**Background**

We supply machine builders who put together lines for loading, transferring and stacking heavy parts. They need a floor-mounted six-axis handling robot arm that they can bolt into their cells and fit with their own grippers. The drive cabinet is a separate product and stands beside the cell.

**Goals**

- Carry 200 kg. The load's centre may lie up to 200 mm beyond the tool face and 100 mm off its axis.
- Reach 2,570 mm from the first, vertical axis to the wrist centre.
- Swing through at least 280° about the vertical axis.
- Turn at 55, 45, 45, 80, 90 and 120°/s or more on axes 1 to 6.
- Repeat a position within ±0.3 mm.
- Bring compressed air at 6 bar, 24 V at 1 A and two signals to the wrist for the gripper.

**Constraints**

- 300 arms a year.
- Mass up to 1,106 kg, the figure already entered in the builders' floor and transport plans. The arm is moved by fork lift.
- Everything that stands on the floor, with its sockets, fits within 1,050 mm square.
- Supply: 400 V three-phase, 9.6 kVA.
- Indoor factory use, IP40.
- The tool face follows ISO 9409-1-125-6-M10: six M10 and a 10 mm dowel hole on a 125 mm circle, a 160 mm h8 spigot and an 80 mm H7 recess.
- The maker is a machinery builder with its own machine shop. This volume doesn't pay for permanent moulds, and a small team of fitters assembles each arm by hand.

# The design

**What 200 kg does to the shoulder**

Reach and payload together set the shoulder's torque, so I start there. I put axis 2 435 mm ahead of axis 1. With the shoulder over axis 1 the links would have to be 435 mm longer, and the load alone would add 200 × 9.81 × 0.435 = 850 N m.

The lower arm is 855 mm between axes. The wrist centre lies 1,235 mm ahead of axis 3 and 350 mm off it, which is 1,284 mm direct. The shoulder stops 85° forward, so the reach is 435 + 855 cos 5° + 1,284 = 2,570 mm. With axis 2 at 430 mm it would fall 5 mm short.

With the load at the flange, its own moment about axis 2 is 200 × 9.81 × 2.435 = 4,780 N m. The arm's weight brings this to an estimated 9,570 N m. At 52°/s that is 8.7 kW of lifting, nearly the whole supply, so a bigger motor and reducer alone won't do. A counterweight giving 6.3 kN m at 840 mm behind the shoulder would weigh 765 kg, which the mass limit rules out.

I choose a spring balancer. Two nested coil springs in a barrel pull a rod on the lower arm's pin, 273 mm from axis 2. The barrel swings on trunnions 840 mm behind the axis. The springs give 10.6 kN at the dead point and 50 N/mm together. Over 256 mm of stroke they reach about 23.3 kN, which on a lever of 271 mm is 6.3 kN m with the arm right forward. The worst remainder, part of the way down, is an estimated 5,380 N m.

Shoulder and elbow each have the same type of bought cycloidal reducer: ratio 192, rated 5,390 N m. The shoulder motor gives 48 × 192 × 0.85 = 7,830 N m and the elbow's 35 × 192 × 0.85 = 5,710 N m, so the reducer limits both. The elbow needs an estimated 5,020 N m.

**Links that carry the load off to one side**

The forearm hangs beside the lower arm and twists it, so the lower arm is a closed box between its hubs. A weldment would need many formed plates, stress relief and then the same milling. At 300 a year sand moulds and cores are affordable, so base, turret, lower arm and elbow housing are ductile iron castings. They need draft, core openings and raised pads, so that the mill touches only the seats.

Forearm and wrist body are A356-T6. Iron is about 2.6 times as dense, and every kilogram there acts on the shoulder at up to 2.4 m. The M12 heads on aluminium lie on hardened washers.

**A waist with a hole through it**

A motor on axis 1 would block the cables. I stand it 165 mm off centre and drive a hollow reducer through a 28:104 gear pair. The total ratio is 37.34 × 104/28 = 138.7, and the torque 35 × 138.7 × 0.85 = 4,130 N m. Gravity asks nothing here; the torque is for acceleration. The tilt at rest is about 9,570 + 721 × 9.81 × 0.435 = 12,600 N m, against 20,000 for the reducer's bearings. A brake stop adds to this, and its sum is still to be done before release.

The base is a conical drum with four diagonal feet, eight M24 anchors and two fork pockets. Diagonal feet spread the anchors to 461 mm radius within the permitted square.

Axis 1 swings ±160°. Past each end a dog meets a tapered S355 bar in the base. The bar takes the estimated 2.05 kJ of an overrun by bending (70 kN × 29 mm) and is replaced from outside. Axes 2 and 3 end on polyurethane.

**Forearm and wrist**

Motors 5 and 6 could sit behind the elbow and drive nested shafts, but that needs bevel gears in the wrist, with their backlash. Left near their joints, the two motors add only about 280 N m at the shoulder (10 kg at 1.9 m, 4.5 kg at 2.2 m). Motor 5 lies across the forearm and drives its reducer by a toothed belt. Motor 6 sits directly behind its reducer in the open wrist body.

Axes 4 and 5 both see the load swung sideways: 200 × 9.81 × √(0.5² + 0.1²) = 1,000 N m, or about 1,060 with the wrist's own weight. Axis 4 is rated 1,176 N m and axis 5 1,078. Axis 6 holds 200 × 9.81 × 0.1 = 196 N m of its 412.

Axis 4's hollow reducer has no main bearings. A crossed-roller bearing round its nose takes the tilt, an estimated 3,940 N m at rest and 7,150 in a brake stop, against 148 kN × 129 mm = 19,000 N m.

**Cables**

Power, signals and air enter a box behind the base. The cables lie in a loop on a plastic glide sheet and rise through an 80 mm liner in axis 1, with 1.46 m between clamps to take up the swing. A conduit leads them outside past axes 2 and 3, where the loops are easy to see and renew.

The wrist has its own harness, plugged in behind the elbow and led through the hollow axis 4. It can be changed alone. All six motors are bought with brakes and absolute encoders. The encoders' backup cells sit behind a hatch in the base.

**Building and servicing it**

1. The base goes on a stand open below, then reducer 1, turret flange, turret and motor 1.
2. Reducer 2, its motor and the lower arm follow.
3. The spring pack is closed in a press. The eye screwed to its rod keeps it captive before it enters the barrel. The balancer is pinned with the arm at the dead point.
4. Elbow and forearm are built aside and bolted on.
5. Brackets, harnesses and the base cover go on last, then grease, zeroing at the marks and a run under load.

Motors 1 to 3 come off from outside their housings. Motors 2 and 3 take their joint's brake with them, so a strut must first lock it both ways, against weight and springs; the castings still need pads to bolt it to. Their places have to be worked out together with the strut, clear of the stops and the conduit, and until then neither motor can be changed safely. Motor 4 first needs the socket bracket behind it removed, motor 5 the belt cover and motor 6 a cable holder. Their brakes go with them too, so the gripper must first come off and the wrist be propped.

**Against the brief**

- Payload, load at the flange: to be tested. Holding takes an estimated 5,380 of the shoulder's 5,390 N m, which leaves no margin. The torque over the heaviest cycle must be worked out before release; if it exceeds the rating, a stronger balancer or reducer is needed.
- Payload, centre 200 mm out: to be tested. The shoulder holds an estimated 5,780 N m, 7% over its reducer's rating. That rating is for 15 rpm and the axis turns at 8.7 at most, where the reducer bears 5,390 × (15/8.7)^0.3 = 6,350 N m for the same hours. The controller must limit the tool to 3.5 m/s². Axis 5 has only 2% in hand at rest and accelerates on its short-time torque; the elbow has 7%. Both need the same sum over the cycle.
- Reach: met, 2,570 mm.
- Swing: met, 320° against 280°. The cables' life in twist is to be tested.
- Speeds: met by the gearing, at 63, 52, 52, 94, 101 and 133°/s against 55, 45, 45, 80, 90 and 120. Motor 5 then runs at 101 × 148/6 = 2,490 of its rated 2,500 rpm, and motors 2 and 3 at 52 × 192/6 = 1,660 of the 2,000 rpm they may reach.
- Repeatability: to be tested. The waist gears' play alone gives 0.24/130/37.34 × 2,870 = 0.14 mm at the flange.
- Air, 24 V and signals at the wrist: met by a 6 × 4 mm hose and a four-pole socket, whose cores lose 2 × 9 × 0.0175/0.34 = 0.9 V at 1 A; the air line is to be pressure-tested.
- Mass: missed. The links add up to an estimated 1,260 kg, plus 9 kg of wiring. The iron castings and the balancer are the price of the shoulder's torque. At least 163 kg, and the weight of the grease besides, must leave the castings; thinner walls or aluminium have to be worked out for stiffness.
- Fork lift: pockets 105 mm high inside; balance on the forks to be tested.
- Floor space: met, 864 × 918 mm over feet and sockets, within 1,050 mm square.
- Supply: to be tested. The motors' ratings add up to 25 kW, so 9.6 kVA holds only for a cycle whose mean stays below it. That mean must be calculated for the heaviest cycle.
- IP40: missed at the base's cable room, because the liner's 80 mm mouth is open round a 39 mm bundle. A flexible sleeve, fixed in the liner and led through the cable guide to the clamp above, must close the mouth. The room's ceiling has no vents, which would have to be finer than 1 mm: at the motors' rated currents the cables give off an estimated 25 W in there, and the iron carries that off. Motors, plugs and sockets are closed units.
- Tool face: met, with six M10 and a 10 mm dowel hole on 125 mm, spigot 160 h8 and recess 80 H7; a flat 25 mm wide and 1 mm deep interrupts the spigot at one place.
- 300 a year: the castings need no permanent moulds; whether the machine shop and the small team have the hours isn't shown and needs a time plan.

Two more points need watching on the first arm. The balancer's head passes the cable guide's posts with an estimated 7.6 mm when the shoulder runs into its rear buffer. The elbow's stop pads are crushed by a full overrun and must then be replaced. The force that reaches the cast lugs behind them has to be determined before release.

**Too heavy to release**

The model that follows has neither the lighter castings, nor the strut's pads, nor the sleeve. All three hold up its release, though the sleeve fits the finished castings.

design.py (build123d, millimetres) builds the pieces and their assembly, and ends with product, the parts list, where each made piece names the folder of its shop programs. Its other words: bodies: what moves as one, the first standing still; joins: how the copies of a body hold; joints: a tree, each at 0 in the pose drawn; loops: pins that close a linkage; couples: gears, screws, belts and cables; springs: their two ends; order: each copy with the way it comes from, and how far; show: about six seconds of the product at work; stands: false if it is held, hung or bolted down; mounted: what a wall, door or bench holds; yearly: how many are made in a year; spec: the ratings, loads, sizes and flows of such a product; drives: what moves each axis; tools: tool points with their payload; unit: two parts of one bought reducer or screw; harnesses: wires and cables with their ends, holds and runs, cut to length; tolerances: datums, sizes and fits that matter, by piece. Part 1 of 4:

FILE: design.py
"""Six-axis handling robot: 200 kg payload, 2570 mm reach, spring balancer at the shoulder."""
import math
from collections import namedtuple

from build123d import *


# ---------------------------------------------------------------- axes
SHOULDER_AHEAD, SHOULDER_HIGH = 435, 665
ARM_LENGTH, ELBOW_OFFSET, FOREARM_LENGTH, WRIST_LENGTH = 855, 350, 1235, 300
ARM_LEAN, WRIST_BEND = 28, 35

# ---------------------------------------------------------------- shop sizes
DRAFT, POCKET_DRAFT = 1.2, 2
LEAD_IN = 1  # chamfer at the mouth of a seat
EDGE_BREAK = 0.4  # on cut edges that a hand meets
GROUND_PLAY, PIN_PLAY, PLAY, WIDE_PLAY = 0.04, 0.08, 0.15, 0.2  # off the shaft: ground fits, pins in bored holes, spigots in milled seats up to 120 and beyond
CENTRING = 0.03  # H7/h6: the pilots of motors and reducers, which centre the input gears
PRESS = 0.08  # a bush is so much larger than its seat
GLAND_CORD, GLAND_WIDE, GLAND_DEEP = 2, 3.5, 1.6  # an O-ring round a spigot, and its recess under the flange
PITCH = {3: 0.5, 4: 0.7, 5: 0.8, 6: 1, 8: 1.25, 10: 1.5, 12: 1.75, 16: 2, 20: 2.5}
CLEAR = {3: 3.4, 4: 4.5, 5: 5.5, 6: 6.6, 8: 9, 10: 11, 12: 13.5, 16: 17.5}
WASHER = (13, 24, 2.5)  # hardened, under each M12 head on aluminium: 55 kN of preload bear with 180 MPa
SMALL_WASHER, SPOT_D, DOWEL, SMALL_DOWEL = (8.4, 16, 1.6), 25, (12, 30), (10, 20)
PORT_SPOT, PORT_SUNK = 20, 2  # the spot face under a DIN 908 plug
ON_FLOOR = (Align.CENTER, Align.CENTER, Align.MIN)
CUT = Mode.SUBTRACT
CENTRE = [(0, 0)]


# ---------------------------------------------------------------- drawing aids
def polar(r, angle, about=(0, 0)):
    return about[0] + r * math.cos(math.radians(angle)), about[1] + r * math.sin(math.radians(angle))


def ring(r, count, first=0, about=(0, 0)):
    return [polar(r, first + 360 * k / count, about) for k in range(count)]


def clusters(r, middles, offsets, about=(0, 0)):
    return [polar(r, middle + offset, about) for middle in middles for offset in offsets]


def grid(xs, ys):
    return [(x, y) for x in xs for y in ys]


def linked(arcs):
    """A closed path of (start, middle, end): the given arcs, and straight lines (no middle) between them."""
    path = []
    for (a, middle, b), following in zip(arcs, arcs[1:] + arcs[:1]):
        if middle:
            path.append((a, middle, b))
        if math.dist(b, following[0]) > 1e-6:
            path.append((b, None, following[0]))
    return path


def corners(points):
    """The path round a polygon of (x, y) or (x, y, corner radius)."""
    arcs = []
    for k, (x, y, *radius) in enumerate(points):
        if not radius or not radius[0]:
            arcs.append(((x, y), None, (x, y)))
            continue
        at = Vector(x, y)
        u, v = ((Vector(*points[n % len(points)][:2]) - at).normalized() for n in (k - 1, k + 1))
        half = math.acos(u.dot(v)) / 2
        leg, rise = radius[0] / math.tan(half), radius[0] / math.sin(half) - radius[0]
        arcs.append(tuple((p.X, p.Y) for p in (at + u * leg, at + (u + v).normalized() * rise, at + v * leg)))
    return linked(arcs)


def wrapped(circles):
    """The path, anticlockwise, of a band round circles (x, y, radius); a negative radius presses it in."""
    normals = [math.degrees(math.atan2(b[1] - a[1], b[0] - a[0]) - math.acos((a[2] - b[2]) / math.dist(a[:2], b[:2]))) for a, b in zip(circles, circles[1:] + circles[:1])]
    arcs = []
    for k, (x, y, r) in enumerate(circles):
        turn = (normals[k] - normals[k - 1]) % math.copysign(360, r)
        arcs.append(tuple(polar(r, normals[k - 1] + turn * part, (x, y)) for part in (0, 0.5, 1)))
    return linked(arcs)


def oblong(x0, y0, x1, y1, r=0):
    return corners([(x0, y0, r), (x1, y0, r), (x1, y1, r), (x0, y1, r)])


def turned_by(points, angle):
    """Polygon corners turned about the origin."""
    return [(*polar(math.hypot(x, y), math.degrees(math.atan2(y, x)) + angle), *rest) for x, y, *rest in points]


def sector(inner, outer, half, r):
    """The path round a part of a ring, half degrees to each side of X, with corners of radius r."""
    arcs = []
    for radius, inward, side in ((outer, -1, 1), (inner, 1, -1)):
        end = half - math.degrees(math.asin(r / (radius + inward * r)))
        first, last = (polar(radius + inward * r, way * side * end) for way in (-1, 1))
        away = 0 if inward < 0 else 180
        arcs.append((polar(r, -side * (half + 90), first), polar(r, away - side * half - 45, first), polar(radius, -side * end)))
        arcs.append((polar(radius, -side * end), (radius, 0), polar(radius, side * end)))
        arcs.append((polar(radius, side * end), polar(r, away + side * half + 45, last), polar(r, side * (half + 90), last)))
    return linked(arcs)


def sketch(path, plane=Plane.XY):
    with BuildSketch(plane) as drawn:
        make_face([Edge.make_three_point_arc(a, middle, b) if middle else Edge.make_line(a, b) for a, middle, b in path])
    return drawn.sketch


def level(z, frame=Location()):
    """The face at z in a frame, looking along +Z."""
    return frame * Pos(0, 0, z)


def under(z, frame=Location()):
    """The face at z in a frame, looking along -Z; X stays, Y is turned round."""
    return frame * Pos(0, 0, z) * Rot(X=180)


def from_below(points):
    return [(x, -y) for x, y in points]


def spin(profile, frame=Location(), mode=Mode.ADD):
    """Revolves (radius, z, corner radius) about the frame's Z."""
    plane = Plane(frame)
    revolve(sketch(corners(profile), Plane(plane.origin, plane.x_dir, -plane.y_dir)), Axis(plane.origin, plane.z_dir), mode=mode)


def prism(path, z0, z1, frame=Location(), taper=0, mode=Mode.ADD):
    """Extrudes a path from z0 to z1 of a frame; it narrows by taper degrees on the way."""
    face = sketch(path).face()
    solid = extrude(face if face.normal_at().Z > 0 else -face, abs(z1 - z0), taper=taper, mode=Mode.PRIVATE).solid()
    add(level(z0, frame) * (solid if z1 > z0 else solid.mirror(Plane.XY)), mode=mode)


def drafted(path, z0, parting, z1, frame=Location(), edge=0):
    """A cast slab, widest at its parting, with rounded edges."""
    with BuildPart() as slab:
        prism(path, parting, z0, frame, DRAFT)
        prism(path, parting, z1, frame, DRAFT)
        if edge:
            fillet([e for f in slab.faces().filter_by(Plane(frame)) for e in f.edges()], edge)
    return slab.part


def border(faces):
    """The edges round a patch of faces."""
    edges = [e for f in faces for e in f.edges()]
    return [e for e in edges if sum(e.is_same(other) for other in edges) == 1]


def disc(d, z0, z1, frame=Location(), at=((0, 0),), mode=Mode.ADD):
    with Locations(*[frame * Pos(x, y, min(z0, z1)) for x, y in at]):
        Cylinder(d / 2, abs(z1 - z0), align=ON_FLOOR, mode=mode)


def seat(d, depth, face):
    """A bored seat with its lead-in, sunk into a face."""
    spin([(0, 0), (d / 2 + LEAD_IN, 0), (d / 2, -LEAD_IN), (d / 2, -depth), (0, -depth)], face, CUT)


def sealed_seat(d, depth, face):
    disc(d + 2 * GLAND_WIDE, 0, -GLAND_DEEP, face, mode=CUT)
    seat(d, depth - GLAND_DEEP, level(-GLAND_DEEP, face))


Holes = namedtuple("Holes", "name face points d depth thread thread_depth pitch reamed flat", defaults=(0, 0, 0, False, False))


def tapped(name, face, points, m, depth, through=False, pitch=None):
    pitch = pitch or PITCH[m]
    return Holes(name, face, points, m - pitch, depth + (4 if through else 3) * pitch, m, depth + 2.2 * pitch * through, pitch)


def drilled(name, face, points, d, depth, **kind):
    return Holes(name, face, points, d, depth, **kind)


def dowelled(face, point):
    return drilled("dowel", face, [point], SMALL_DOWEL[0], SMALL_DOWEL[1] / 2 + 2, reamed=True)


def ports(name, skin, points, depth):
    """Spot faces, and the M10 x 1 ports in them; depth counts from the cast skin."""
    return [drilled(f"{name}, spot faces", level(PORT_SUNK, skin), points, PORT_SPOT, 2 * PORT_SUNK, flat=True), Holes(name, level(-PORT_SUNK, skin), points, 9, depth - PORT_SUNK, 10, 14, 1)]


def zero_dot(r, angle, z, axis=Location()):
    """A dot drilled in a rim; it stands opposite the next link's when the axis is at zero"""
    return drilled("zero dot", axis * Rot(Z=angle) * Pos(r, 0, z) * Rot(Y=90), CENTRE, 3, 4)


def drill(patterns):
    cutters = []
    for holes in patterns:
        thread = [(holes.thread / 2, 0), (holes.thread / 2, -holes.thread_depth)] if holes.thread else []
        with BuildPart() as hole:
            spin([(0, 0), *thread, (holes.d / 2, -holes.thread_depth), (holes.d / 2, -holes.depth), (0, -holes.depth)])
        cutters += [holes.face * Pos(x, y) * hole.solid() for x, y in holes.points]
    if cutters:
        add(cutters, mode=CUT)


# ---------------------------------------------------------------- frames
# A link is drawn in side view: X to the rear, Y up, Z across, toward the lower arm's side.
SIDE = Location(Plane.YZ)
AHEAD = Rot(Y=-90)  # in a link: Z along axis 4 or 6
SHOULDER = SIDE * Pos(-SHOULDER_AHEAD, SHOULDER_HIGH)
ARM = SHOULDER * Rot(Z=-ARM_LEAN)
ARM_TOP = Pos(0, ARM_LENGTH)
ELBOW = ARM * ARM_TOP
ROLL_AXIS = Pos(0, ELBOW_OFFSET) * AHEAD
FOREARM = ELBOW * Pos(0, ELBOW_OFFSET)
ROLL = ELBOW * ROLL_AXIS
BEND_AXIS = Pos(-FOREARM_LENGTH, 0)
BEND = FOREARM * BEND_AXIS
WRIST = BEND * Rot(Z=-WRIST_BEND)
TOOL = WRIST * AHEAD

# ---------------------------------------------------------------- bought drives
Motor = namedtuple("Motor", "frame pilot bolt_circle screw flange body length cap shaft shaft_length key key_top end_screw socket")
SHOULDER_MOTOR = Motor(180, 114.3, 200, 12, 18, 315, 435, 172, 35, 79, 10, 20.5, 8, 40)
MAIN_MOTOR = SHOULDER_MOTOR._replace(body=250, length=370)  # axes 1 and 3
WRIST_MOTOR = Motor(130, 110, 145, 8, 12, 150, 210, 94, 22, 45, 6, 13.5, 6, 23)  # axes 4 and 5
TOOL_MOTOR = Motor(90, 80, 100, 6, 10, 158, 200, 74, 16, 35, 5, 10, 5, 23)
PILOT_HIGH, COLLAR_HIGH = 5, 6  # of every motor, above its flange
SOCKET_HIGH, SIGNAL_SOCKET, SOCKET_PITCH = 16, 17, {17: 1, 23: 1, 40: 1.5}

# z = 0 is the face of the case's flange that lies on the housing; the output is at +z.
Reducer = namedtuple("Reducer", "d flange bolt_circle screws screw spigot spigot_length nose nose_end carrier output gears_end crank_circle sun seal_ring")
ARM_REDUCER = Reducer(370, 38, 345, 24, 12, 320, 20, 300, 70, 276, 84, 40, 150, 30, 140)  # axes 2 and 3
ROLL_REDUCER = Reducer(250, 25, 235, 24, 8, 210, 20, 220 - CENTRING, 60, 170, 73, 35, 138, 80, 100)
# Axis 4's reducer has no main bearings, and only turns the forearm. A crossed-roller bearing on its nose carries the tilt: 3940 N m at rest with the full load,
# and 7150 in a brake stop, against 19000 (148 kN on a roller circle of 258). At 3940 it lasts 4.7 million turns.
ROLL_BEARING, ROLL_RACE, ROLL_BEARING_SCREWS = (220, 295, 25), 258, ring(140, 12)
BEND_REDUCER = Reducer(244, 20, 226, 12, 10, 200, 14, 190, 42, 166, 51, 27, 90, 20, 0)
TOOL_REDUCER = Reducer(190, 24, 175, 12, 8, 160, 14, 154, 52, 132, 64, 28, 72, 18, 0)
CLUSTERS = (30, 150, 270)  # between the three crankshafts
ARM_OUTER_SCREWS = clusters(122, CLUSTERS, (-30, -18, -6, 6, 18, 30))
ARM_INNER_SCREWS = clusters(97, CLUSTERS, (-9.5, 9.5))
# With 55 kN a screw, friction holds 5000, 4900 and 2570 N m at axes 4, 5 and 6; a dowel clocks each joint.
ROLL_SCREWS, ROLL_DOWEL = clusters(68, CLUSTERS, (-24, 0, 24)), polar(68, CLUSTERS[0] + 43)
BEND_SCREWS, BEND_DOWEL = clusters(66, CLUSTERS, (-24, 0, 24)), polar(66, CLUSTERS[0] + 43)
TOOL_CARRIER_TURN = -30  # it puts the carrier's screws between the tool's
TOOL_SCREWS, TOOL_DOWEL = clusters(52, CLUSTERS, (-13, 13)), polar(50, CLUSTERS[0] + 38)
WAIST_D, WAIST_BODY, WAIST_CARRIER = 520, 440, 390
WAIST_FOOT, WAIST_CARRIER_TOP, WAIST_TOP = 147, 240, 257
WAIST_COLLAR, FLANGE_COLLAR = WAIST_FOOT + 6, WAIST_TOP - 6  # they centre the reducer
WAIST_CASE_SCREWS = ring(245, 20)
WAIST_CARRIER_SCREWS = clusters(165, CLUSTERS, (-24, -12, 0, 12, 24))
WAIST_DRAIN_R, WAIST_DRAIN_ANGLE = 174, 210  # the old grease comes down through the carrier here

# Spur stages ahead of the hollow reducers
Stage = namedtuple("Stage", "module wheel pinion width web bore screws screw pinion_length pinion_width hub")
WAIST_STAGE = Stage(2.5, 104, 28, 25, 12, 112, ring(65, 6), 8, 74, 34, 52)
ROLL_STAGE = Stage(2, 80, 20, 20, 12, 56, ring(34, 6), 6, 43, 23, 34)
BACKLASH = 0.12
WAIST_GEAR_AT, ROLL_GEAR_AT = 282, 108


def centre_distance(stage):
    return stage.module * (stage.wheel + stage.pinion) / 2


def motor_screws(motor):
    return ring(motor.bolt_circle / 2, 4, 45)


def case_screws(reducer):
    return ring(reducer.bolt_circle / 2, reducer.screws, 180 / reducer.screws)


# ---------------------------------------------------------------- base
BASE_LOW, BASE_TOP, BASE_R, BASE_TOP_R, BASE_MOUTH_R = 12, 222, 326, 301, 275
FOOT_TIP, FOOT_HALF, FOOT_CORNER, FOOT_PAD = 536, 111, 36, 341
FOOT_FLANK = [(280, -FOOT_HALF), (FOOT_TIP - FOOT_CORNER, -FOOT_HALF, 12), (FOOT_TIP, FOOT_CORNER - FOOT_HALF, 12)]
FOOT_PLAN = FOOT_FLANK + [(x, -y, *r) for x, y, *r in FOOT_FLANK[::-1]]
FOOT_SIDE = [(270, -20), (560, -20), (560, 49), (270, 94)]
FOOT_WALL = 10
FOOT_POCKETS = [corners([(328, side * 15, 12), (424, side * 15, 14), (424, side * 100, 14), (314, side * 100, 12)][::side]) for side in (-1, 1)]  # from below
TOE_POCKET, TOE_POCKET_TOP = corners([(436, -28, 12), (492, -28, 12), (492, -72, 12), (524, -72, 12), (524, 72, 12), (492, 72, 12), (492, 28, 12), (436, 28, 12)]), 42
FEET = (45, 135, 225, 315)
ANCHOR_R, ANCHOR_HALF, ANCHOR_D, ANCHOR_SEAT, ANCHOR_SEAT_D, FOOT_DOWEL_R = 457, 60, 25, 59, 52, 410
ANCHORS = [p for angle in FEET for p in turned_by(grid([ANCHOR_R], [-ANCHOR_HALF, ANCHOR_HALF]), angle)]
FORK_OUT, FORK_HALF, FORK_LOW, FORK_TOP, FORK_WALL = 432, 111, 69, 194, 10
BOX_HALF, BOX_END, BOX_TOP, BOX_WALL, BOX_RIM = 130, 448, 186, 10, 20
BOX_FACE = Location(Plane((0, BOX_END, (BASE_LOW + BOX_TOP) / 2), (-1, 0, 0), (0, 1, 0)))
BOX_HALF_HIGH = (BOX_TOP - BASE_LOW) / 2
BOX_OUTLINE = corners([(-BOX_HALF, -BOX_HALF_HIGH), (BOX_HALF, -BOX_HALF_HIGH), (BOX_HALF, BOX_HALF_HIGH, 10), (-BOX_HALF, BOX_HALF_HIGH, 10)])
BOX_SCREWS = grid([-119, 0, 119], [-77, 77])
NICHE_HALF, NICHE_LOW, NICHE_BACK, NICHE_PLUG = 42, 128, 290, 170
NICHE_FACE = Location(Plane.XZ.offset(NICHE_BACK))
BASE_COVER_SCREWS = ring(305, 8, 22.5)
BASE_MARK, MARK_SCREWS = NICHE_FACE * Pos(-62, 209, 14) * Rot(Z=90), grid([0], [-9, 9])
WAIST_SEAL = (100, 120, 12)
CEILING, WELL_FLOOR = 120, 148  # the plate between them carries the robot: 45 MPa at full reach
DRAIN_PAD, DRAIN_HIGH = 298, 134
DRAIN_FACE = Rot(Z=WAIST_DRAIN_ANGLE) * Pos(DRAIN_PAD, 0, DRAIN_HIGH) * Rot(Y=90)
CLAMP_PLATE_SCREWS, CLAMP_PAD = grid([58, 104], [0]), (40, -20, 122, 20)  # from the clamp's middle
BASE_CLAMP = under(CEILING - 4, Pos(0, 208))
BASE_EARTH = BASE_CLAMP * Pos(142, 8)  # a boss on the ceiling, faced and left bare
# Axis 1's stop is a bar of soft steel that stands in a slot over the far foot. It tapers, so that it yields all along its free length: with 70 kN over 29 mm (6 degrees)
# it takes the 2.05 kJ of the loaded arm and its rotor at full speed and reach, and presses on the slot with 300 MPa. A bent bar is unscrewed from outside and replaced;
# its tip passes the skirt at a wide notch
WAIST_STOP_ANGLE, STOP_BAR_HALF, STOP_BAR_THICK, STOP_BAR_TOP, STOP_SLOT_LOW, STOP_SLOT_TOP = 135, 20, 35, 249, 92, 160
WAIST_STOP = Rot(Z=WAIST_STOP_ANGLE) * level(265, SIDE)
STOP_BAR_SCREWS = grid([0], [108, 134])
BASE_HOLES = [
    tapped("carrier screws", level(WAIST_FOOT), WAIST_CARRIER_SCREWS, 16, 30),
    drilled("anchors, M24", level(ANCHOR_SEAT), ANCHORS, ANCHOR_D, ANCHOR_SEAT + 1),
    drilled("floor dowels", level(80), ring(FOOT_DOWEL_R, 4, 45), 16, 81),
    tapped("connector plate", BOX_FACE, BOX_SCREWS, 6, 10),
    tapped("bottom cover", under(BASE_LOW), BASE_COVER_SCREWS, 6, 10),
    *ports("inspection plug", NICHE_FACE, [(0, NICHE_PLUG)], 19),
    *ports("grease drain", DRAIN_FACE, CENTRE, DRAIN_PAD - WAIST_DRAIN_R),
    tapped("zero mark", BASE_MARK, MARK_SCREWS, 3, 5),
    drilled("grease way", level(WAIST_FOOT), [polar(WAIST_DRAIN_R, WAIST_DRAIN_ANGLE)], 12, WAIST_FOOT - DRAIN_HIGH + 6),
    tapped("stop bar", WAIST_STOP, STOP_BAR_SCREWS, 8, 15, through=True),
    tapped("earth", BASE_EARTH, CENTRE, 6, 13),
    tapped("clamp plate", BASE_CLAMP, CLAMP_PLATE_SCREWS, 8, 14),
]


def base_foot(stock, ribbed):
    with BuildPart() as foot:
        add(drafted(corners(FOOT_PLAN), -stock, BASE_LOW, 110))
        prism(corners(FOOT_SIDE), -150, 150, Location(Plane.XZ), mode=Mode.INTERSECT)
        fillet(foot.faces().sort_by(Axis.Z)[-1].edges().sort_by(Axis.X)[1:], 5)
        prism(corners([(270, -10), (FOOT_PAD + 2, -10), (FOOT_PAD, BASE_LOW), (270, BASE_LOW)]), -150, 150, Location(Plane.XZ), mode=CUT)
        prism(TOE_POCKET, -10, TOE_POCKET_TOP, taper=POCKET_DRAFT, mode=CUT)
        for pocket in FOOT_POCKETS:
            with BuildPart(mode=CUT):
                prism(pocket, -10, 90, taper=DRAFT)
                prism(corners([(x, z - FOOT_WALL) for x, z in FOOT_SIDE]), -150, 150, Location(Plane.XZ), mode=Mode.INTERSECT)
        if ribbed:
            with BuildPart() as rib:
                prism(corners([(295, 62), (415, 55), (415, 70), (330, 112, 40), (295, 165)]), -20, 20, Location(Plane.XZ))
                prism(oblong(280, -15, 430, 15), 50, 170, taper=POCKET_DRAFT, mode=Mode.INTERSECT)
                fillet([e for e in border([f for f in rib.faces() if f.normal_at().Z > 0.5]) if abs(e.center().Y) > 5], 8)
    return foot.part


def base_blend(z, way, r, half):
    """A cove between the drum and a face at z that looks up (way 1) or down; half its width lies to each side of X."""
    wall = lambda high: BASE_R - 0.3 - (BASE_R - BASE_TOP_R) * (high - BASE_LOW) / (BASE_TOP - BASE_LOW)
    floor, end = z - 0.3 * way, z + 1.3 * r * way
    with BuildPart() as cove:
        spin([(wall(z) + 1.3 * r, z - 3 * way), (wall(z) + 1.3 * r, floor), (wall(floor), floor, r), (wall(end), end), (wall(end) - 4, end), (wall(z) - 4, z - 3 * way)], Rot(Z=180))
        prism(oblong(0, -half, FORK_OUT, half), 0, BASE_TOP, taper=DRAFT, mode=Mode.INTERSECT)
    return cove.part


def base_casting(stock=0):
    with BuildPart() as base:
        spin([(0, BASE_LOW), (BASE_R, BASE_LOW), (BASE_TOP_R, BASE_TOP), (0, BASE_TOP)], Rot(Z=90))
        if stock:
            spin([(0, BASE_TOP), (BASE_TOP_R, BASE_TOP), (BASE_TOP_R - 1, BASE_TOP + stock), (0, BASE_TOP + stock)])
        for angle in FEET:
            add(Rot(Z=angle) * base_foot(stock, angle != WAIST_STOP_ANGLE))
        for angle in (0, 180):  # pockets for a fork lift
            side = Rot(Z=angle) * Location(Plane.XZ)
            with BuildPart() as pocket:
                prism(oblong(262, FORK_LOW, FORK_OUT, FORK_TOP, 8), -FORK_HALF, FORK_HALF, side)
                fillet([e for f in pocket.faces().filter_by(Plane.XZ) for e in f.edges()], 4)
            add([Rot(Z=angle) * base_blend(z, way, 14, FORK_HALF - 3) for z, way in ((FORK_TOP, 1), (FORK_LOW, -1))])
            with BuildPart(mode=CUT):
                prism(oblong(250, FORK_LOW + FORK_WALL, FORK_OUT - FORK_WALL, FORK_TOP - FORK_WALL, 10), -FORK_HALF - 1, FORK_HALF + 1, side)
                spin([(0, BASE_LOW), (BASE_R + 1, BASE_LOW), (BASE_TOP_R + 1, BASE_TOP), (0, BASE_TOP)], Rot(Z=90), CUT)
        prism(BOX_OUTLINE, 0.8 * stock, -180, BOX_FACE)
        # the reducer's well, the cable room under it and the way into the box
        spin([(0, 240), (BASE_MOUTH_R, 240), (BASE_MOUTH_R, 208, 3), (291, 202, 5), (296, WELL_FLOOR, 12), (207, WELL_FLOOR, 4), (206, WAIST_COLLAR + stock), (0, WAIST_COLLAR + stock)], mode=CUT)
        spin([(0, 0), (292, 0), (292, 28, 3), (312, 34, 5), (299, CEILING, 14), (144, CEILING, 6), (134, 128, 6), (0, 128)], mode=CUT)
        prism(oblong(*CLAMP_PAD, 8), -8, stock, BASE_CLAMP, DRAFT)
        boss(26, -8, stock, BASE_EARTH)
        prism(sector(250, 308, 11, 6), CEILING + 1, STOP_SLOT_LOW - 12, Rot(Z=WAIST_STOP_ANGLE))  # jaws of the stop bar, and its room to bend
        prism(sector(250, 299, 13, 6), WELL_FLOOR - 1, BASE_TOP - 4, Rot(Z=WAIST_STOP_ANGLE))
        prism(oblong(4 - STOP_BAR_HALF, STOP_SLOT_LOW + 4, STOP_BAR_HALF - 4, BASE_TOP, 8), 3, 70, WAIST_STOP, mode=CUT)
        prism(corners([(-27, STOP_SLOT_TOP, 4), (27, STOP_SLOT_TOP, 4), (50, 240), (-50, 240)]), -4, 70, WAIST_STOP, mode=CUT)
        prism(oblong(-12, -14, 12, 14, 6), 0, 20, DRAIN_FACE, mode=CUT)
        for angle in CLUSTERS:  # keep the carrier's screw holes blind
            prism(sector(148, 182, 31, 8), CEILING + 1, 102, Rot(Z=angle))
        prism(oblong(BOX_RIM - BOX_HALF, BOX_RIM - BOX_HALF_HIGH, BOX_HALF - BOX_RIM, BOX_HALF_HIGH - BOX_RIM, 10), 10, -30, BOX_FACE, mode=CUT)
        prism(oblong(BOX_WALL - BOX_HALF, BOX_WALL - BOX_HALF_HIGH, BOX_HALF - BOX_WALL, BOX_HALF_HIGH - BOX_WALL, 8), -20, -128, BOX_FACE, mode=CUT)
        prism(oblong(-105, -63, 105, 20, 12), -120, -185, BOX_FACE, mode=CUT)
        prism(oblong(-NICHE_HALF - 12, NICHE_LOW - 12, NICHE_HALF + 12, 210), -14, 8, NICHE_FACE)
        prism(oblong(-12, -17, 12, 17, 2), -14, 0, BASE_MARK)
        prism(oblong(-NICHE_HALF, NICHE_LOW, NICHE_HALF, 240, 6), 0, 40, NICHE_FACE, mode=CUT)
        disc(WAIST_CARRIER - 2 * stock - 4, WAIST_FOOT + stock, 170, mode=CUT)
        disc(108, 100, 170, mode=CUT)
    return base.part


def make_base():
    with BuildPart() as base:
        add(base_casting())
        seat(WAIST_CARRIER, WAIST_COLLAR - WAIST_FOOT, level(WAIST_COLLAR))
        seat(WAIST_SEAL[1], WAIST_SEAL[2], level(WAIST_FOOT))
        disc(ANCHOR_SEAT_D, ANCHOR_SEAT, 90, at=ANCHORS, mode=CUT)
        prism(oblong(-STOP_BAR_HALF, STOP_SLOT_LOW, STOP_BAR_HALF, BASE_TOP, 10), 0, 60, WAIST_STOP, mode=CUT)
        drill(BASE_HOLES)
    return base.part


# ---------------------------------------------------------------- turret flange, turret and cheek
FLANGE_R, SKIRT_R, SKIRT_LOW, FLANGE_TOP, NECK_R, GEAR_ROOM_R = 327, 316, 235, 273, 275, 227
NOTCHES, NOTCH_WIDE, FLANGE_PARTING = 20, 32, 265
SERVICE_NOTCH, SERVICE_NOTCH_WIDE = 7, 50  # on the far side
COLLAR_R, DOG_HALF, DOG_LOW, DOG_LEAN = 268, 14.8, 226, 20  # the dog meets the stop bar's tip 2.5 degrees past each end of the range; its ends lean as the bent bar will
DECK_LOW, GEAR_ROOM_TOP, DECK_TOP, DECK_PAD, DECK_R = 312, 334, 352, 356, 328
SUNK_D, SUNK = 25, 17  # counterbore of an M16 screw
DECK_SCREWS = [polar(250, angle) for angle in (9, 27, 45, 63, 99, 117, 135, 153, 207, 225, 243, 315, 333, 351)]
DECK_DOWELS = [polar(250, angle) for angle in (171, 297)]
# The first dowel places the turret. The second only clocks it, in a slot that points at the first and so takes up the scatter of their distance
DECK_SLOT_AT = under(DECK_LOW, Location(Plane(DECK_DOWELS[1], Vector(DECK_DOWELS[0]) - Vector(DECK_DOWELS[1]), (0, 0, 1))))
DECK_SLOT, DECK_SLOT_DEEP = wrapped([(x, 0, DOWEL[0] / 2) for x in (-2, 2)]), 17
FLANGE_HOLES = [
    drilled("case screws", level(DECK_LOW - SUNK), WAIST_CASE_SCREWS, CLEAR[16], 40),
    tapped("turret screws", level(DECK_LOW), DECK_SCREWS, 16, 32),
    drilled("dowels", level(DECK_LOW), DECK_DOWELS, 12, 18, reamed=True),
    drilled("drains", level(FLANGE_TOP), ring(294, 4, 9), 6.6, 18),
    zero_dot(FLANGE_R, 259, 260),
]


def flange_casting(stock=0):
    with BuildPart() as flange:
        spin([(GEAR_ROOM_R + 1, WAIST_TOP - stock), (WAIST_D / 2 - stock - 1, WAIST_TOP - stock), (WAIST_D / 2 - stock, FLANGE_COLLAR - stock), (COLLAR_R, FLANGE_COLLAR - stock), (COLLAR_R + 1, 260, 3),
              (SKIRT_R - 1, 260, 3), (SKIRT_R, SKIRT_LOW), (FLANGE_R - 1, SKIRT_LOW, 2), (FLANGE_R, FLANGE_PARTING), (FLANGE_R - 0.5, FLANGE_TOP, 4), (NECK_R + 1, FLANGE_TOP, 5),
              (NECK_R, DECK_LOW + stock), (GEAR_ROOM_R + 2, DECK_LOW + stock), (GEAR_ROOM_R, FLANGE_PARTING)])
        with BuildPart():
            spin([(COLLAR_R + 7, 261), (COLLAR_R + 8, DOG_LOW), (SKIRT_R + 0.2, DOG_LOW), (SKIRT_R + 1, 261)])
            prism(sector(COLLAR_R, FLANGE_R, DOG_HALF + 3, 3), DOG_LOW, 261, Rot(Z=WAIST_STOP_ANGLE + 180), mode=Mode.INTERSECT)
            for side in (-1, 1):
                end = Rot(Z=WAIST_STOP_ANGLE + 180 + side * DOG_HALF) * SIDE * Pos(0, STOP_BAR_TOP) * Rot(Z=-side * DOG_LEAN)
                prism(oblong(0, -50, side * 50, 50), COLLAR_R, FLANGE_R, end, mode=CUT)
        for k in range(NOTCHES):
            half = NOTCH_WIDE / 2 if k != SERVICE_NOTCH else SERVICE_NOTCH_WIDE / 2
            prism(oblong(SKIRT_R - 4, -half, FLANGE_R + 8, half), DOG_LOW - 1, 255, Rot(Z=360 * k / NOTCHES), POCKET_DRAFT, CUT)
    return flange.part


def make_turret_flange():
    with BuildPart() as flange:
        add(flange_casting())
        seat(WAIST_D, WAIST_TOP - FLANGE_COLLAR, under(FLANGE_COLLAR))
        disc(SUNK_D, DECK_LOW, DECK_LOW - SUNK, at=WAIST_CASE_SCREWS, mode=CUT)
        drill(FLANGE_HOLES)
    return flange.part


# Across the robot (Z of the side view), alike at the shoulder and the elbow
MOTOR_FACE, MOTOR_WALL, CASE_SEAT = -80, -58, 66
MOTOR_PAD_R = 122
CARRIER_FACE = CASE_SEAT + ARM_REDUCER.output
DRUM_R, DRUM_FACE, TURRET_PARTING = 213, 99, 30
DRUM_FACE_R = DRUM_R - 1.6
GREASE_PORTS, WAIST_PORTS = grid([0], [-140, 140]), grid([-120], [-150, 150])  # to fill and to vent; axis 1 drains through the base
BALANCER_PLANE, CHEEK_GAP, CHEEK_THICK = 165, 123, 42
CHEEK_IN, CHEEK_OUT = BALANCER_PLANE + CHEEK_GAP, BALANCER_PLANE + CHEEK_GAP + CHEEK_THICK
FAR_IN, FAR_OUT = BALANCER_PLANE - CHEEK_GAP, BALANCER_PLANE - CHEEK_GAP - CHEEK_THICK
TRUNNION, TRUNNION_SEAT, TRUNNION_CAP = (405, SHOULDER_HIGH), 60, 160
TRUNNION_AXIS = SIDE * Pos(*TRUNNION)
TRUNNION_SCREWS = ring(65, 4)
PEDESTAL = [(-340, 340), (-175, 340), (-235, 640), (-520, 640), (-520, 490)]
PEDESTAL_POCKETS = [[(-430, 446, 5), (-336, 364, 8), (-290, 364, 8), (-290, 494, 6), (-355, 458, 100)], [(-270, 362, 8), (-196, 362, 8), (-236, 562, 5), (-270, 515, 20)]]
FAR_CHEEK = [(165, 340), (292, 340), (572, 753, 88), (-260, 753), (-260, 672), (165, 672, 70)]
FAR_CHEEK_POCKET = [(185, 372, 12), (288, 372, 12), (415, 560, 12), (325, 600, 30), (305, 735, 12), (200, 735, 12), (200, 680, 40), (185, 620, 40)]
BRIDGE_POCKET = oblong(-205, 690, 98, 735, 12)
NEAR_CHEEK = [(-192, 314, 8), (280, 314, 25), (572, 753, 88), (180, 753, 80), (150, 512, 165), (-185, 502, 130)]
NEAR_CHEEK_POCKET = [(-168, 336, 12), (8, 336, 12), (8, 400, 20), (305, 400, 12), (415, 560, 12), (325, 600, 30), (305, 733, 12), (200, 733, 60), (168, 492, 180), (-160, 482, 105)]
CHEEK_LOW_POCKET = oblong(24, 324, 274, 348, 8)
CHEEK_FOOT, CHEEK_FOOT_TOP = (222, 30, CHEEK_IN + 10, 270), 380
CHEEK_SCREWS, CHEEK_DOWELS = grid([254], [85, 165, 205, 245]), [(233, 225), (266, 52)]
CHEEK_PAD = CHEEK_OUT + 6
FRONT_BRACKET_SCREWS, REAR_BRACKET_SCREWS = grid([-38, -18], [453, 497]), grid([322], [398, 442])
WAIST_MOTOR_AT, WAIST_MOTOR_PAD = Pos(-centre_distance(WAIST_STAGE), 0), oblong(-93, -93, 93, 93, 12)
POSTS_AHEAD = 13  # posts and bracket stand ahead of the balancer's head, which dips behind them when the arm runs into its rear buffer
SLEEVE_PAD, SLEEVE_SCREWS, POSTS = 140, ring(61, 4, 45), grid([78, 96], [-19 - POSTS_AHEAD, 19 - POSTS_AHEAD])
BRIDGE_CLAMP = under(FAR_OUT, SIDE * Pos(68, 712))  # it grips the cables that rise through axis 1
TURRET_CLIP = under(MOTOR_FACE - 4, SHOULDER * Pos(140, 112)) * Rot(Z=20)  # for motor 2's leads
STOP_R, BUFFER_D, BUFFER_HIGH, BUFFER_PLANE = 262, 50, 25, 72
BUFFER_PLATE = 3  # the screw bears on it, 22 below the striking face
FRONT_STOP, REAR_STOP = 228.5, 63.5  # where the buffers' faces stand round axis 2, from the rear over the top
SHOULDER_BUFFERS = [SHOULDER * Rot(Z=angle) * Pos(STOP_R, way * BUFFER_HIGH, BUFFER_PLANE) * Rot(X=90 * way) for angle, way in ((FRONT_STOP, 1), (REAR_STOP, -1))]


def drum_holes(axis):
    return [tapped("case screws", level(CASE_SEAT, axis), case_screws(ARM_REDUCER), 12, 22),
            tapped("motor screws", under(MOTOR_FACE, axis), motor_screws(MAIN_MOTOR), 12, 20),
            *ports("grease ports", under(MOTOR_FACE + 3, axis), GREASE_PORTS, 18)]


TURRET_HOLES = drum_holes(SHOULDER) + [
    tapped("trunnion cap", under(FAR_OUT, TRUNNION_AXIS), TRUNNION_SCREWS, 10, 20),
    drilled("deck screws, heads", level(DECK_PAD), DECK_SCREWS, SUNK_D, DECK_PAD - DECK_TOP + SUNK, flat=True),
    drilled("deck screws", level(DECK_TOP - SUNK), DECK_SCREWS, CLEAR[16], 25),
    drilled("deck dowel", under(DECK_LOW), from_below(DECK_DOWELS[:1]), 12, 18, reamed=True),
    tapped("waist motor", level(DECK_PAD, WAIST_MOTOR_AT), motor_screws(MAIN_MOTOR), 12, 20),
    tapped("cheek screws", level(DECK_PAD), CHEEK_SCREWS, 16, 27, through=True),
    drilled("cheek dowels", level(DECK_PAD), CHEEK_DOWELS, 12, 18, reamed=True),
    tapped("sleeve and posts", level(DECK_PAD), SLEEVE_SCREWS + POSTS, 6, 13),
    tapped("clamp plate", BRIDGE_CLAMP, CLAMP_PLATE_SCREWS, 8, 14),
    *ports("grease ports", level(DECK_TOP), WAIST_PORTS, DECK_TOP - GEAR_ROOM_TOP + 4),
    tapped("cable clip", TURRET_CLIP, CENTRE, 6, 11),
    *[tapped("buffer", face, CENTRE, 10, 20) for face in SHOULDER_BUFFERS],
    zero_dot(DRUM_R, 180, 90, SHOULDER),
]


def drum_room(r, stock):
    """The grease room of the shoulder or the elbow, with the rough seats of motor and reducer"""
    pilot, spigot, flange = MAIN_MOTOR.pilot / 2 - 4, ARM_REDUCER.spigot / 2 - 4, ARM_REDUCER.d / 2 - 3
    return [(0, -140), (pilot, -140), (pilot, MOTOR_WALL), (115, MOTOR_WALL, 5), (124, MOTOR_WALL - 6, 5), (r, MOTOR_WALL - 6, 10), (r, 22, 10), (spigot + 8, 34, 4),
            (spigot + 8, 40), (spigot, 44), (spigot, CASE_SEAT + stock), (flange, CASE_SEAT + stock), (flange, 140), (0, 140)]


def motor_bosses(wall):
    """On the inside of a wall; they keep the motor's screw holes out of the grease"""
    disc(28, -1, 9, wall, motor_screws(MAIN_MOTOR))


def drum_seats(axis, face):
    seat(ARM_REDUCER.d + 2, face - CASE_SEAT, level(face, axis))
    seat(ARM_REDUCER.spigot, 26, level(CASE_SEAT, axis))
    seat(MAIN_MOTOR.pilot, 12, level(MOTOR_WALL, axis))
    sealed_seat(MAIN_MOTOR.pilot, 12, under(MOTOR_FACE, axis))


def boss(d, z0, z1, frame):
    """A round cast pad that rises from z0 to z1, where it is d across."""
    spin([(0, z0), (d / 2 + abs(z1 - z0) / 10, z0), (d / 2, z1), (0, z1)], frame)


def turret_deck(stock):
    with BuildPart() as deck:
        with BuildSketch(Plane.XY.offset(DECK_LOW + 2)):
            Circle(DECK_R)
            Polygon((-130, -290), (-72, -382), (128, -400), (176, -270), align=None)
            Polygon((0, -190), (CHEEK_IN, -190), (CHEEK_IN, 280), (0, 305), align=None)
            with Locations((CHEEK_IN, 0)):
                Rectangle(100, 2 * DECK_R, align=(Align.MIN, Align.CENTER), mode=CUT)
        extrude(amount=DECK_TOP - DECK_LOW - 2)
        fillet(deck.edges().group_by(Axis.Z)[-1], 3)
        for half, middle in ((81, 159), (15, -45)):  # lightening pockets
            prism(sector(NECK_R + 2, DECK_R - 10, half, 8), DECK_LOW, 340, Rot(Z=middle), mode=CUT)
        prism(corners([(276, 95, 8), (276, 270, 8), (92, 284, 8), (205, 200)]), DECK_LOW, 330, mode=CUT)
        with BuildPart():  # ribbed bracket under the nose
            prism(corners([(-260, FLANGE_TOP + 2), (-260, DECK_LOW + 4), (-380, DECK_LOW + 4), (-322, FLANGE_TOP + 2)]), -62, 122, SIDE)
            disc(2 * NECK_R + 14, 260, 330, mode=CUT)
        for x0, x1 in ((-46, 22), (38, 106)):
            prism(oblong(x0, -420, x1, -296, 6), 260, DECK_LOW, mode=CUT)
            prism(oblong(x0, -366, x1, -296, 6), 260, 340, mode=CUT)
        disc(2 * NECK_R - 4, DECK_LOW - stock, DECK_LOW + 3)
        spin([(0, 300), (GEAR_ROOM_R + 3, 300), (GEAR_ROOM_R + 1, GEAR_ROOM_TOP, 6), (0, GEAR_ROOM_TOP)], mode=CUT)  # gear room
        motor_bosses(under(GEAR_ROOM_TOP, WAIST_MOTOR_AT))
        prism(WAIST_MOTOR_PAD, DECK_TOP - 2, DECK_PAD + stock, WAIST_MOTOR_AT)
        prism(oblong(-80, -40, 108, 40, 12), DECK_TOP - 2, DECK_PAD)
        disc(SLEEVE_PAD, DECK_TOP - 2, DECK_PAD + stock)
        prism(oblong(CHEEK_FOOT[0], CHEEK_FOOT[1], CHEEK_IN - 6, CHEEK_FOOT[3], 8), DECK_TOP - 2, DECK_PAD + stock)
        disc(WAIST_SEAL[0] - 8, 320, 370, mode=CUT)
        disc(MAIN_MOTOR.pilot - 8, 320, 370, WAIST_MOTOR_AT, mode=CUT)
    return deck.part


def turret_casting(stock=0):
    with BuildPart() as turret:
        add(drafted(corners(PEDESTAL), -68, TURRET_PARTING, 90, SIDE, 6))
        for pocket in PEDESTAL_POCKETS:
            prism(corners(pocket), 92, TURRET_PARTING + 7, SIDE, POCKET_DRAFT, CUT)
            prism(corners(pocket), -70, TURRET_PARTING - 7, SIDE, POCKET_DRAFT, CUT)
        add(drafted(corners(FAR_CHEEK), FAR_OUT + 2, TURRET_PARTING, FAR_IN - 2, SIDE, 5))
        for pocket in (corners(FAR_CHEEK_POCKET), BRIDGE_POCKET):
            prism(pocket, FAR_OUT, TURRET_PARTING - 2, SIDE, POCKET_DRAFT, CUT)
        prism(oblong(*CLAMP_PAD, 8), -TURRET_PARTING, stock, BRIDGE_CLAMP, DRAFT)
        boss(TRUNNION_CAP - 4, FAR_OUT + 4, FAR_OUT - stock, TRUNNION_AXIS)
        boss(96, FAR_IN - 4, FAR_IN + stock, TRUNNION_AXIS)
        add(drafted(corners([(105, 745), (175, 745), (165, 776, 8), (115, 776, 8)]), 11, TURRET_PARTING, 34, SIDE, 3))  # sling lug
        spin([(0, MOTOR_FACE - stock), (MOTOR_PAD_R, MOTOR_FACE - stock), (MOTOR_PAD_R + 0.3, MOTOR_FACE + 3), (DRUM_R - 2, MOTOR_FACE + 3, 10), (DRUM_R, TURRET_PARTING),
              (DRUM_FACE_R, DRUM_FACE + stock), (0, DRUM_FACE + stock)], SHOULDER)
        for angle, way in ((FRONT_STOP, 1), (REAR_STOP, -1)):  # lugs of the buffers
            lug = [(185, way * BUFFER_HIGH), (292, way * BUFFER_HIGH, 4), (292, way * 58, 10), (170, way * 105)]
            prism(corners(turned_by(lug, angle)), 46, 97, SHOULDER)
        boss(26, -9, 0, TURRET_CLIP)
        spin(drum_room(DRUM_R - 14, stock), SHOULDER, CUT)
        motor_bosses(level(MOTOR_WALL, SHOULDER))
        add(turret_deck(stock))
    return turret.part


def make_turret():
    with BuildPart() as turret:
        add(turret_casting())
        drum_seats(SHOULDER, DRUM_FACE)
        seat(TRUNNION_SEAT, CHEEK_THICK + 1, under(FAR_OUT, TRUNNION_AXIS))
        seat(WAIST_SEAL[0], 23, under(GEAR_ROOM_TOP))
        sealed_seat(WAIST_SEAL[0], 12, level(DECK_PAD))
        sealed_seat(MAIN_MOTOR.pilot, 12, level(DECK_PAD, WAIST_MOTOR_AT))
        seat(MAIN_MOTOR.pilot, 12, under(GEAR_ROOM_TOP, WAIST_MOTOR_AT))
        prism(DECK_SLOT, -DECK_SLOT_DEEP, 0, DECK_SLOT_AT, mode=CUT)
        drill(TURRET_HOLES)
    return turret.part


CHEEK_PARTING, CHEEK_EYE = CHEEK_OUT - 12, (298, 630)
CHEEK_HOLES = [
    tapped("trunnion cap", level(CHEEK_OUT, TRUNNION_AXIS), TRUNNION_SCREWS, 10, 20),
    tapped("front bracket", level(CHEEK_PAD, SIDE), FRONT_BRACKET_SCREWS, 8, 20, through=True),
    tapped("rear bracket", level(CHEEK_PAD, SIDE), REAR_BRACKET_SCREWS, 8, 20, through=True),
    tapped("eye bolt", level(CHEEK_OUT, SIDE), [CHEEK_EYE], 8, 14, through=True),
    drilled("foot screws", level(CHEEK_FOOT_TOP), CHEEK_SCREWS, CLEAR[16], 25),
    drilled("dowels", level(CHEEK_FOOT_TOP), CHEEK_DOWELS, 12, 26, reamed=True),
]


def cheek_casting(stock=0):
    with BuildPart() as cheek:
        add(drafted(corners(NEAR_CHEEK), CHEEK_IN + 2, CHEEK_PARTING, CHEEK_OUT - 2, SIDE, 5))
        for pocket in (corners(NEAR_CHEEK_POCKET), CHEEK_LOW_POCKET):
            prism(pocket, CHEEK_IN, CHEEK_OUT - 14, SIDE, POCKET_DRAFT, CUT)
        boss(TRUNNION_CAP - 4, CHEEK_OUT - 4, CHEEK_OUT + stock, TRUNNION_AXIS)
        boss(96, CHEEK_IN + 4, CHEEK_IN - stock, TRUNNION_AXIS)
        boss(40, CHEEK_OUT - 4, CHEEK_OUT, SIDE * Pos(*CHEEK_EYE))
        for pad in (oblong(-52, 441, -4, 509, 5), oblong(292, 386, 333, 454, 5)):
            prism(pad, CHEEK_PARTING, CHEEK_PAD, SIDE, DRAFT)
        prism(oblong(*CHEEK_FOOT, 8), DECK_PAD - stock, CHEEK_FOOT_TOP)
        disc(TRUNNION_SEAT - 8, CHEEK_IN - 10, CHEEK_OUT + 10, TRUNNION_AXIS, mode=CUT)
    return cheek.part


def make_cheek():
    with BuildPart() as cheek:
        add(cheek_casting())
        seat(TRUNNION_SEAT, CHEEK_THICK + 1, level(CHEEK_OUT, TRUNNION_AXIS))
        drill(CHEEK_HOLES)
    return cheek.part


# ---------------------------------------------------------------- lower arm
HUB_R, TOP_HUB_R, ARM_WAIST, ARM_WAIST_AT, ARM_FLANK_R, ARM_PARTING = 214, 163, 121, 515, 1100, 208
HUB_SKIRT, TOP_SKIRT, HUB_FLOOR, HUB_FLOOR_D, HUB_PIP_R, PILOT_FACE = 102, 118, 177, 272, 22, 144
TOP_SKIRT_BORE = ARM_REDUCER.nose + 6  # machined, since the elbow's reducer turns in it
ARM_INNER = [(-260, 156), (110, 156, 100), (230, 196, 400), (420, 210, 900), (640, 178, 300), (760, 140, 150), (1060, 140)]  # along the arm, across, blend
ARM_OUTER = [(1060, 218), (590, 292, 700), (260, 292, 700), (20, 254, 300), (-260, 254)]
ARM_WALL, ARM_INNER_WALL, ARM_RIB = 13, 10, 365
CORE_HOLE, CORE_HOLES = 64, grid([0], [285, 420, 515])
PIN_AT, PIN_D, PIN_CAP, LUG_R, LUG_FACE, CLEVIS_HALF, PIN_SEAT = (270, -37), 50, 100, 58, 257, 30, 146
PIN_AXIS = Pos(*PIN_AT)
PIN_SCREWS = ring(37, 3, 65)
HORN_AT, HORN_TOP = 121, 286  # the cast horn that carries the shoulder's stop; it reaches over the turret's drum, into the plane of the buffers
HORN = Rot(Z=HORN_AT)
HORN_FLANK = [(200, 36), (HORN_TOP, 16, 11)]
HORN_OUTLINE = HORN_FLANK + [(x, -y, *r) for x, y, *r in HORN_FLANK[::-1]]
HORN_SIDE = [(219, BUFFER_PLANE - 24), (300, BUFFER_PLANE - 24), (300, 99), (268, 99, 10), (202, 158), (202, HUB_SKIRT + 2), (219, HUB_SKIRT + 2, 3)]
HORN_TIP, SEGMENT_SCREWS = Pos(HORN_TOP, 0, BUFFER_PLANE) * Rot(Y=90), grid([-11, 11], [0])
ARM_CLAMP_PAD, ARM_CLAMPS_AT = 298, (238, 626)

ARM_CLAMPS = [Pos(-58, y, ARM_CLAMP_PAD) for y in ARM_CLAMPS_AT]
LIFTING_FACE = Pos(-136, ARM_RIB, 250) * Rot(Z=-8) * AHEAD
ELBOW_POST, ELBOW_POST_THICK = ARM_TOP * Pos(-8, -244, 279) * Rot(Z=-23), 72  # the elbow's two lugs meet its buffers flat, 2 degrees past the range
ELBOW_BUFFERS = [side * Rot(Y=-DRAFT) * Pos(0, 0, -212) * AHEAD for side in (ELBOW_POST, ELBOW_POST * Pos(ELBOW_POST_THICK, 0) * Rot(Z=180))]
ELBOW_BUFFER_SCREWS = grid([-18, 18], [0])
HUB_BRACKET_SCREWS = grid([-11, 11], [48])
ARM_HOLES = [
    *[drilled("carrier screws", under(CARRIER_FACE, hub), from_below(points), CLEAR[m], 31) for hub in (Pos(), ARM_TOP) for points, m in ((ARM_OUTER_SCREWS, 12), (ARM_INNER_SCREWS, 16))],
    *ports("grease plugs", level(HUB_FLOOR + 3), [(0, 0), (0, ARM_LENGTH)], 26),
    tapped("pin cap", level(LUG_FACE, PIN_AXIS), PIN_SCREWS, 8, 16),
    *[tapped("clamp plate", face, CLAMP_PLATE_SCREWS, 8, 14) for face in ARM_CLAMPS],
    tapped("hub bracket", level(HUB_FLOOR, ARM_TOP), HUB_BRACKET_SCREWS, 8, 14),
    tapped("stop segment", HORN * HORN_TIP, SEGMENT_SCREWS, 6, 15),
    tapped("lifting eye", LIFTING_FACE, CENTRE, 20, 34),  # DIN 580 M20, shank 30
    *[tapped("buffer", face, ELBOW_BUFFER_SCREWS, 6, 16) for face in ELBOW_BUFFERS],
    zero_dot(HUB_R - 1, 180, 110),
    zero_dot(TOP_HUB_R - 1, 0, 126, ARM_TOP),
]


def arm_outline(inset=0):
    flank = ARM_WAIST + ARM_FLANK_R
    return wrapped([(0, 0, HUB_R - inset), (flank, ARM_WAIST_AT, -ARM_FLANK_R - inset), (0, ARM_LENGTH, TOP_HUB_R - inset), (-flank, ARM_WAIST_AT, -ARM_FLANK_R - inset)])


def arm_hollow():
    """Between the hubs the arm is a closed box, since the load hangs beside it and twists it"""
    with BuildPart() as hollow:
        with BuildSketch(Plane.XY.offset(100)) as plan:
            add(sketch(arm_outline(ARM_WALL - 2)))
            Circle(HUB_R - 3, mode=CUT)
            with Locations(ARM_TOP):
                Circle(TOP_HUB_R - 3, mode=CUT)
            with Locations((0, ARM_RIB)):
                Rectangle(400, ARM_INNER_WALL, mode=CUT)
            fillet(plan.vertices(), 5)
        extrude(amount=200, dir=(0, 0, 1))
        walls = [(y, z + wall, *r) for side, wall in ((ARM_INNER, ARM_INNER_WALL), (ARM_OUTER, -ARM_WALL)) for y, z, *r in side]
        prism(corners(walls), -300, 300, SIDE, mode=Mode.INTERSECT)
        disc(CORE_HOLE, 150, 240, at=CORE_HOLES)
    return hollow.part


def arm_casting(stock=0):
    with BuildPart() as arm:
        add(drafted(arm_outline(), 95, ARM_PARTING, 300))
        prism(corners(ARM_INNER + ARM_OUTER), -300, 300, SIDE, mode=Mode.INTERSECT)
        fillet(border([f for f in arm.faces() if f.normal_at().Z > 0.9]), 8)
        add(arm_hollow(), mode=CUT)
        for hub, r, skirt in ((Pos(), HUB_R, HUB_SKIRT), (ARM_TOP * Rot(Z=180), TOP_HUB_R, TOP_SKIRT)):
            spin([(0, skirt), (r - (ARM_PARTING - skirt) * math.tan(math.radians(DRAFT)), skirt), (r, ARM_PARTING), (0, ARM_PARTING)], hub * Rot(Z=90))
        add(drafted(wrapped([(120, -60, 85), (240, -144, -42), (*PIN_AT, LUG_R), (262, 80, -58), (130, 40, 70)]), HUB_SKIRT + 6, ARM_PARTING, 253, edge=4))  # clevis
        boss(PIN_CAP, 250, LUG_FACE + stock, PIN_AXIS)
        prism(sector(HUB_R + 1, 345, 36, 2), BALANCER_PLANE - CLEVIS_HALF, BALANCER_PLANE + CLEVIS_HALF, Rot(Z=-14), mode=CUT)
        prism(oblong(0, -34, ELBOW_POST_THICK, 34, 8), 0, -249, ELBOW_POST, DRAFT)
        with BuildPart():
            prism(corners(HORN_OUTLINE), 0, ARM_PARTING, HORN)
            prism(corners(HORN_SIDE), -50, 50, HORN * Location(Plane.XZ), mode=Mode.INTERSECT)
        for place in ARM_CLAMPS:
            prism(oblong(*CLAMP_PAD, 8), -22, stock, place, DRAFT)
        boss(44, -50, stock, LIFTING_FACE)
        prism(oblong(0, -28, 34, 28), -51, -10, LIFTING_FACE)  # it runs on to the wall, so that the core draws
        for hub, skirt, rim in ((Pos(), 196, 194), (ARM_TOP, 148, 143)):
            pilot = ARM_REDUCER.carrier / 2 - 4
            spin([(0, 90), (skirt + 2, 90), (skirt, PILOT_FACE - 4, 2), (pilot + 1, PILOT_FACE - 4), (pilot, CARRIER_FACE - 3), (34, CARRIER_FACE - 3), (30, 158), (0, 158)], hub, CUT)
            spin([(0, HUB_FLOOR + 3), (rim - 4, HUB_FLOOR + 3, 2 if rim < 150 else 14), (rim + 1, 310), (0, 310)], hub, CUT)
        spin([(152, 130), (194, 130), (193, 164, 8), (153, 164, 8)], mode=CUT)
    return arm.part


def make_lower_arm():
    with BuildPart() as arm:
        add(arm_casting())
        for hub in (Pos(), ARM_TOP):
            seat(ARM_REDUCER.carrier, CARRIER_FACE - PILOT_FACE + 4, under(PILOT_FACE - 4, hub))
            spin([(HUB_PIP_R, HUB_FLOOR), (HUB_FLOOR_D / 2, HUB_FLOOR), (HUB_FLOOR_D / 2, HUB_FLOOR + 5), (HUB_PIP_R, HUB_FLOOR + 5)], hub, CUT)
        seat(TOP_SKIRT_BORE, PILOT_FACE - 4 - TOP_SKIRT, under(TOP_SKIRT, ARM_TOP))
        seat(PIN_D, PIN_SEAT, level(LUG_FACE, PIN_AXIS))
        disc(PIN_D - 0.6, HUB_SKIRT, BALANCER_PLANE, PIN_AXIS, mode=CUT)
        drill(ARM_HOLES)
    return arm.part


# ---------------------------------------------------------------- elbow housing
ELBOW_R, ELBOW_FAR, ELBOW_FACE, BARREL_R = 195, -128, 92, 152
ELBOW_FACE_R = ELBOW_R - 2
ROLL_MOTOR_FACE, ROLL_WALL, ROLL_SEAT = 60, 84, 197  # along axis 4, ahead of axis 3
ELBOW_WEB = [(-193, 0), (180, 0), (180, 66), (66, 250, 300), (15, 425, 60), (-70, 455), (-193, 440)]
ELBOW_LUG = [(-190, -18), (-258, 0, 6), (-258, 42, 6), (-176, 78)]
ELBOW_REAR_LUG = [(183, 40), (192, 162, 16), (263, 154.5, 6), (263, 176, 6), (190, 228, 50), (50, 178)]  # its root spreads along the drum's rim
ELBOW_FLARE = [(150, 84), (205, 88, 200), (284, 136.5), (350, 0), (312, -147), (205, -121, 300), (150, -120)]  # blends the web into the barrel
ELBOW_BAY = [(-62, 197, 8), (30, 191), (30, 160), (250, 160), (250, 500), (-62, 500)]
ELBOW_FAR_POCKET = [(-176, 108, 8), (-84, 188, 8), (-84, 226, 8), (-176, 226, 8)]
ROLL_MOTOR_ANGLE, ROLL_MOTOR_PAD = 140, oblong(-136, -68, 68, 68, 14)
ROLL_MOTOR_AT = Rot(Z=ROLL_MOTOR_ANGLE) * Pos(centre_distance(ROLL_STAGE), 0)
ELBOW_CLAMP = Pos(-104, 425, 158) * Rot(Z=-90)
ROLL_SEAL = (45, 62, 8)
ROLL_BACK, ROLL_PORTS = under(ROLL_MOTOR_FACE + 2, ROLL_AXIS), [(52, -80), (0, 118)]
JUNCTION_PAD, JUNCTION_SCREWS = under(ELBOW_FAR - 4, Pos(-40, 262)), grid([14, 50], [-20, 20])
ROLL_POST = under(70, Pos(-30, ELBOW_OFFSET - 24)) * Rot(Z=-90)  # it holds the wrist's cables on axis 4
ELBOW_HOLES = drum_holes(Pos()) + [
    tapped("roll case", level(ROLL_SEAT, ROLL_AXIS), case_screws(ROLL_REDUCER), 8, 18),
    tapped("roll motor", under(ROLL_MOTOR_FACE, ROLL_AXIS * ROLL_MOTOR_AT), motor_screws(WRIST_MOTOR), 8, 15),
    tapped("clamp plate", ELBOW_CLAMP, CLAMP_PLATE_SCREWS, 8, 14),
    *ports("roll grease ports", ROLL_BACK, ROLL_PORTS, 26),
    tapped("junction bracket", JUNCTION_PAD, JUNCTION_SCREWS, 8, 13),
    tapped("post", ROLL_POST, CENTRE, 6, 12.5),
    zero_dot(ELBOW_R - 1, 0, 82),
    zero_dot(BARREL_R + 1, 180, 190, ROLL_AXIS),
]


def elbow_casting(stock=0):
    with BuildPart() as elbow:
        add(drafted(corners(ELBOW_WEB), ELBOW_FAR + 2, 0, ELBOW_FACE - 3, edge=6))
        prism(corners(ELBOW_FLARE), -189, -72, SIDE)
        prism(corners(ELBOW_BAY), ELBOW_FAR + 16, ELBOW_FACE - 17, mode=CUT)  # open at the back
        prism(oblong(-62, 300, 250, 500, 8), ELBOW_FAR - 10, 0, mode=CUT)
        for z0, z1 in ((-66, -12), (12, 66)):
            prism(oblong(-220, 60, -78, 186, 8), z0, z1, mode=CUT)
        prism(corners(ELBOW_FAR_POCKET), ELBOW_FAR - 20, -82, taper=POCKET_DRAFT, mode=CUT)
        for lug, top in ((ELBOW_LUG, 110), (ELBOW_REAR_LUG, 102)):
            add(drafted(corners(lug), 45, 68, top, edge=3))
        spin([(0, ELBOW_FAR), (ELBOW_R - 2.6, ELBOW_FAR, 8), (ELBOW_R, 0), (ELBOW_FACE_R, ELBOW_FACE + stock), (0, ELBOW_FACE + stock)], Rot(Z=-90))
        spin([(0, ROLL_MOTOR_FACE + 3), (BARREL_R, ROLL_MOTOR_FACE + 3, 10), (BARREL_R, ROLL_SEAT + stock), (0, ROLL_SEAT + stock)], ROLL_AXIS * Rot(Z=-90))
        for x0, x1 in ((-182, -152), (-96, -66)):  # ribs that carry the user's equipment
            add(drafted(oblong(x0, 460, x1, 545, 5), -66, 0, 66, edge=3))
        prism(ROLL_MOTOR_PAD, ROLL_MOTOR_FACE - stock, ROLL_WALL + 4, ROLL_AXIS * ROLL_MOTOR_AT)  # motor pad
        prism(oblong(*CLAMP_PAD, 8), -22, stock, ELBOW_CLAMP, DRAFT)
        prism(oblong(2, -32, 62, 32, 8), -8, stock, JUNCTION_PAD, DRAFT)
        prism(oblong(-12, -38, 12, 12, 4), -7, 0, ROLL_POST)
        spin([(0, -140), (ELBOW_R - 13, -140), (ELBOW_R - 16, MOTOR_FACE + 3, 8), (MOTOR_PAD_R + 0.3, MOTOR_FACE + 3), (MOTOR_PAD_R, MOTOR_FACE - stock), (0, MOTOR_FACE - stock)], mode=CUT)
        spin(drum_room(ELBOW_R - 13, stock), mode=CUT)
        motor_bosses(level(MOTOR_WALL))
        spigot = ROLL_REDUCER.spigot / 2 - 4
        spin([(0, 40), (25, 40), (25, ROLL_WALL), (136, ROLL_WALL, 8), (136, 162, 8), (spigot + 8, 168), (spigot, 176), (spigot, 210), (0, 210)], ROLL_AXIS, CUT)  # gear room
        disc(56, 40, ROLL_WALL + 6, ROLL_AXIS * ROLL_MOTOR_AT, mode=CUT)
    return elbow.part
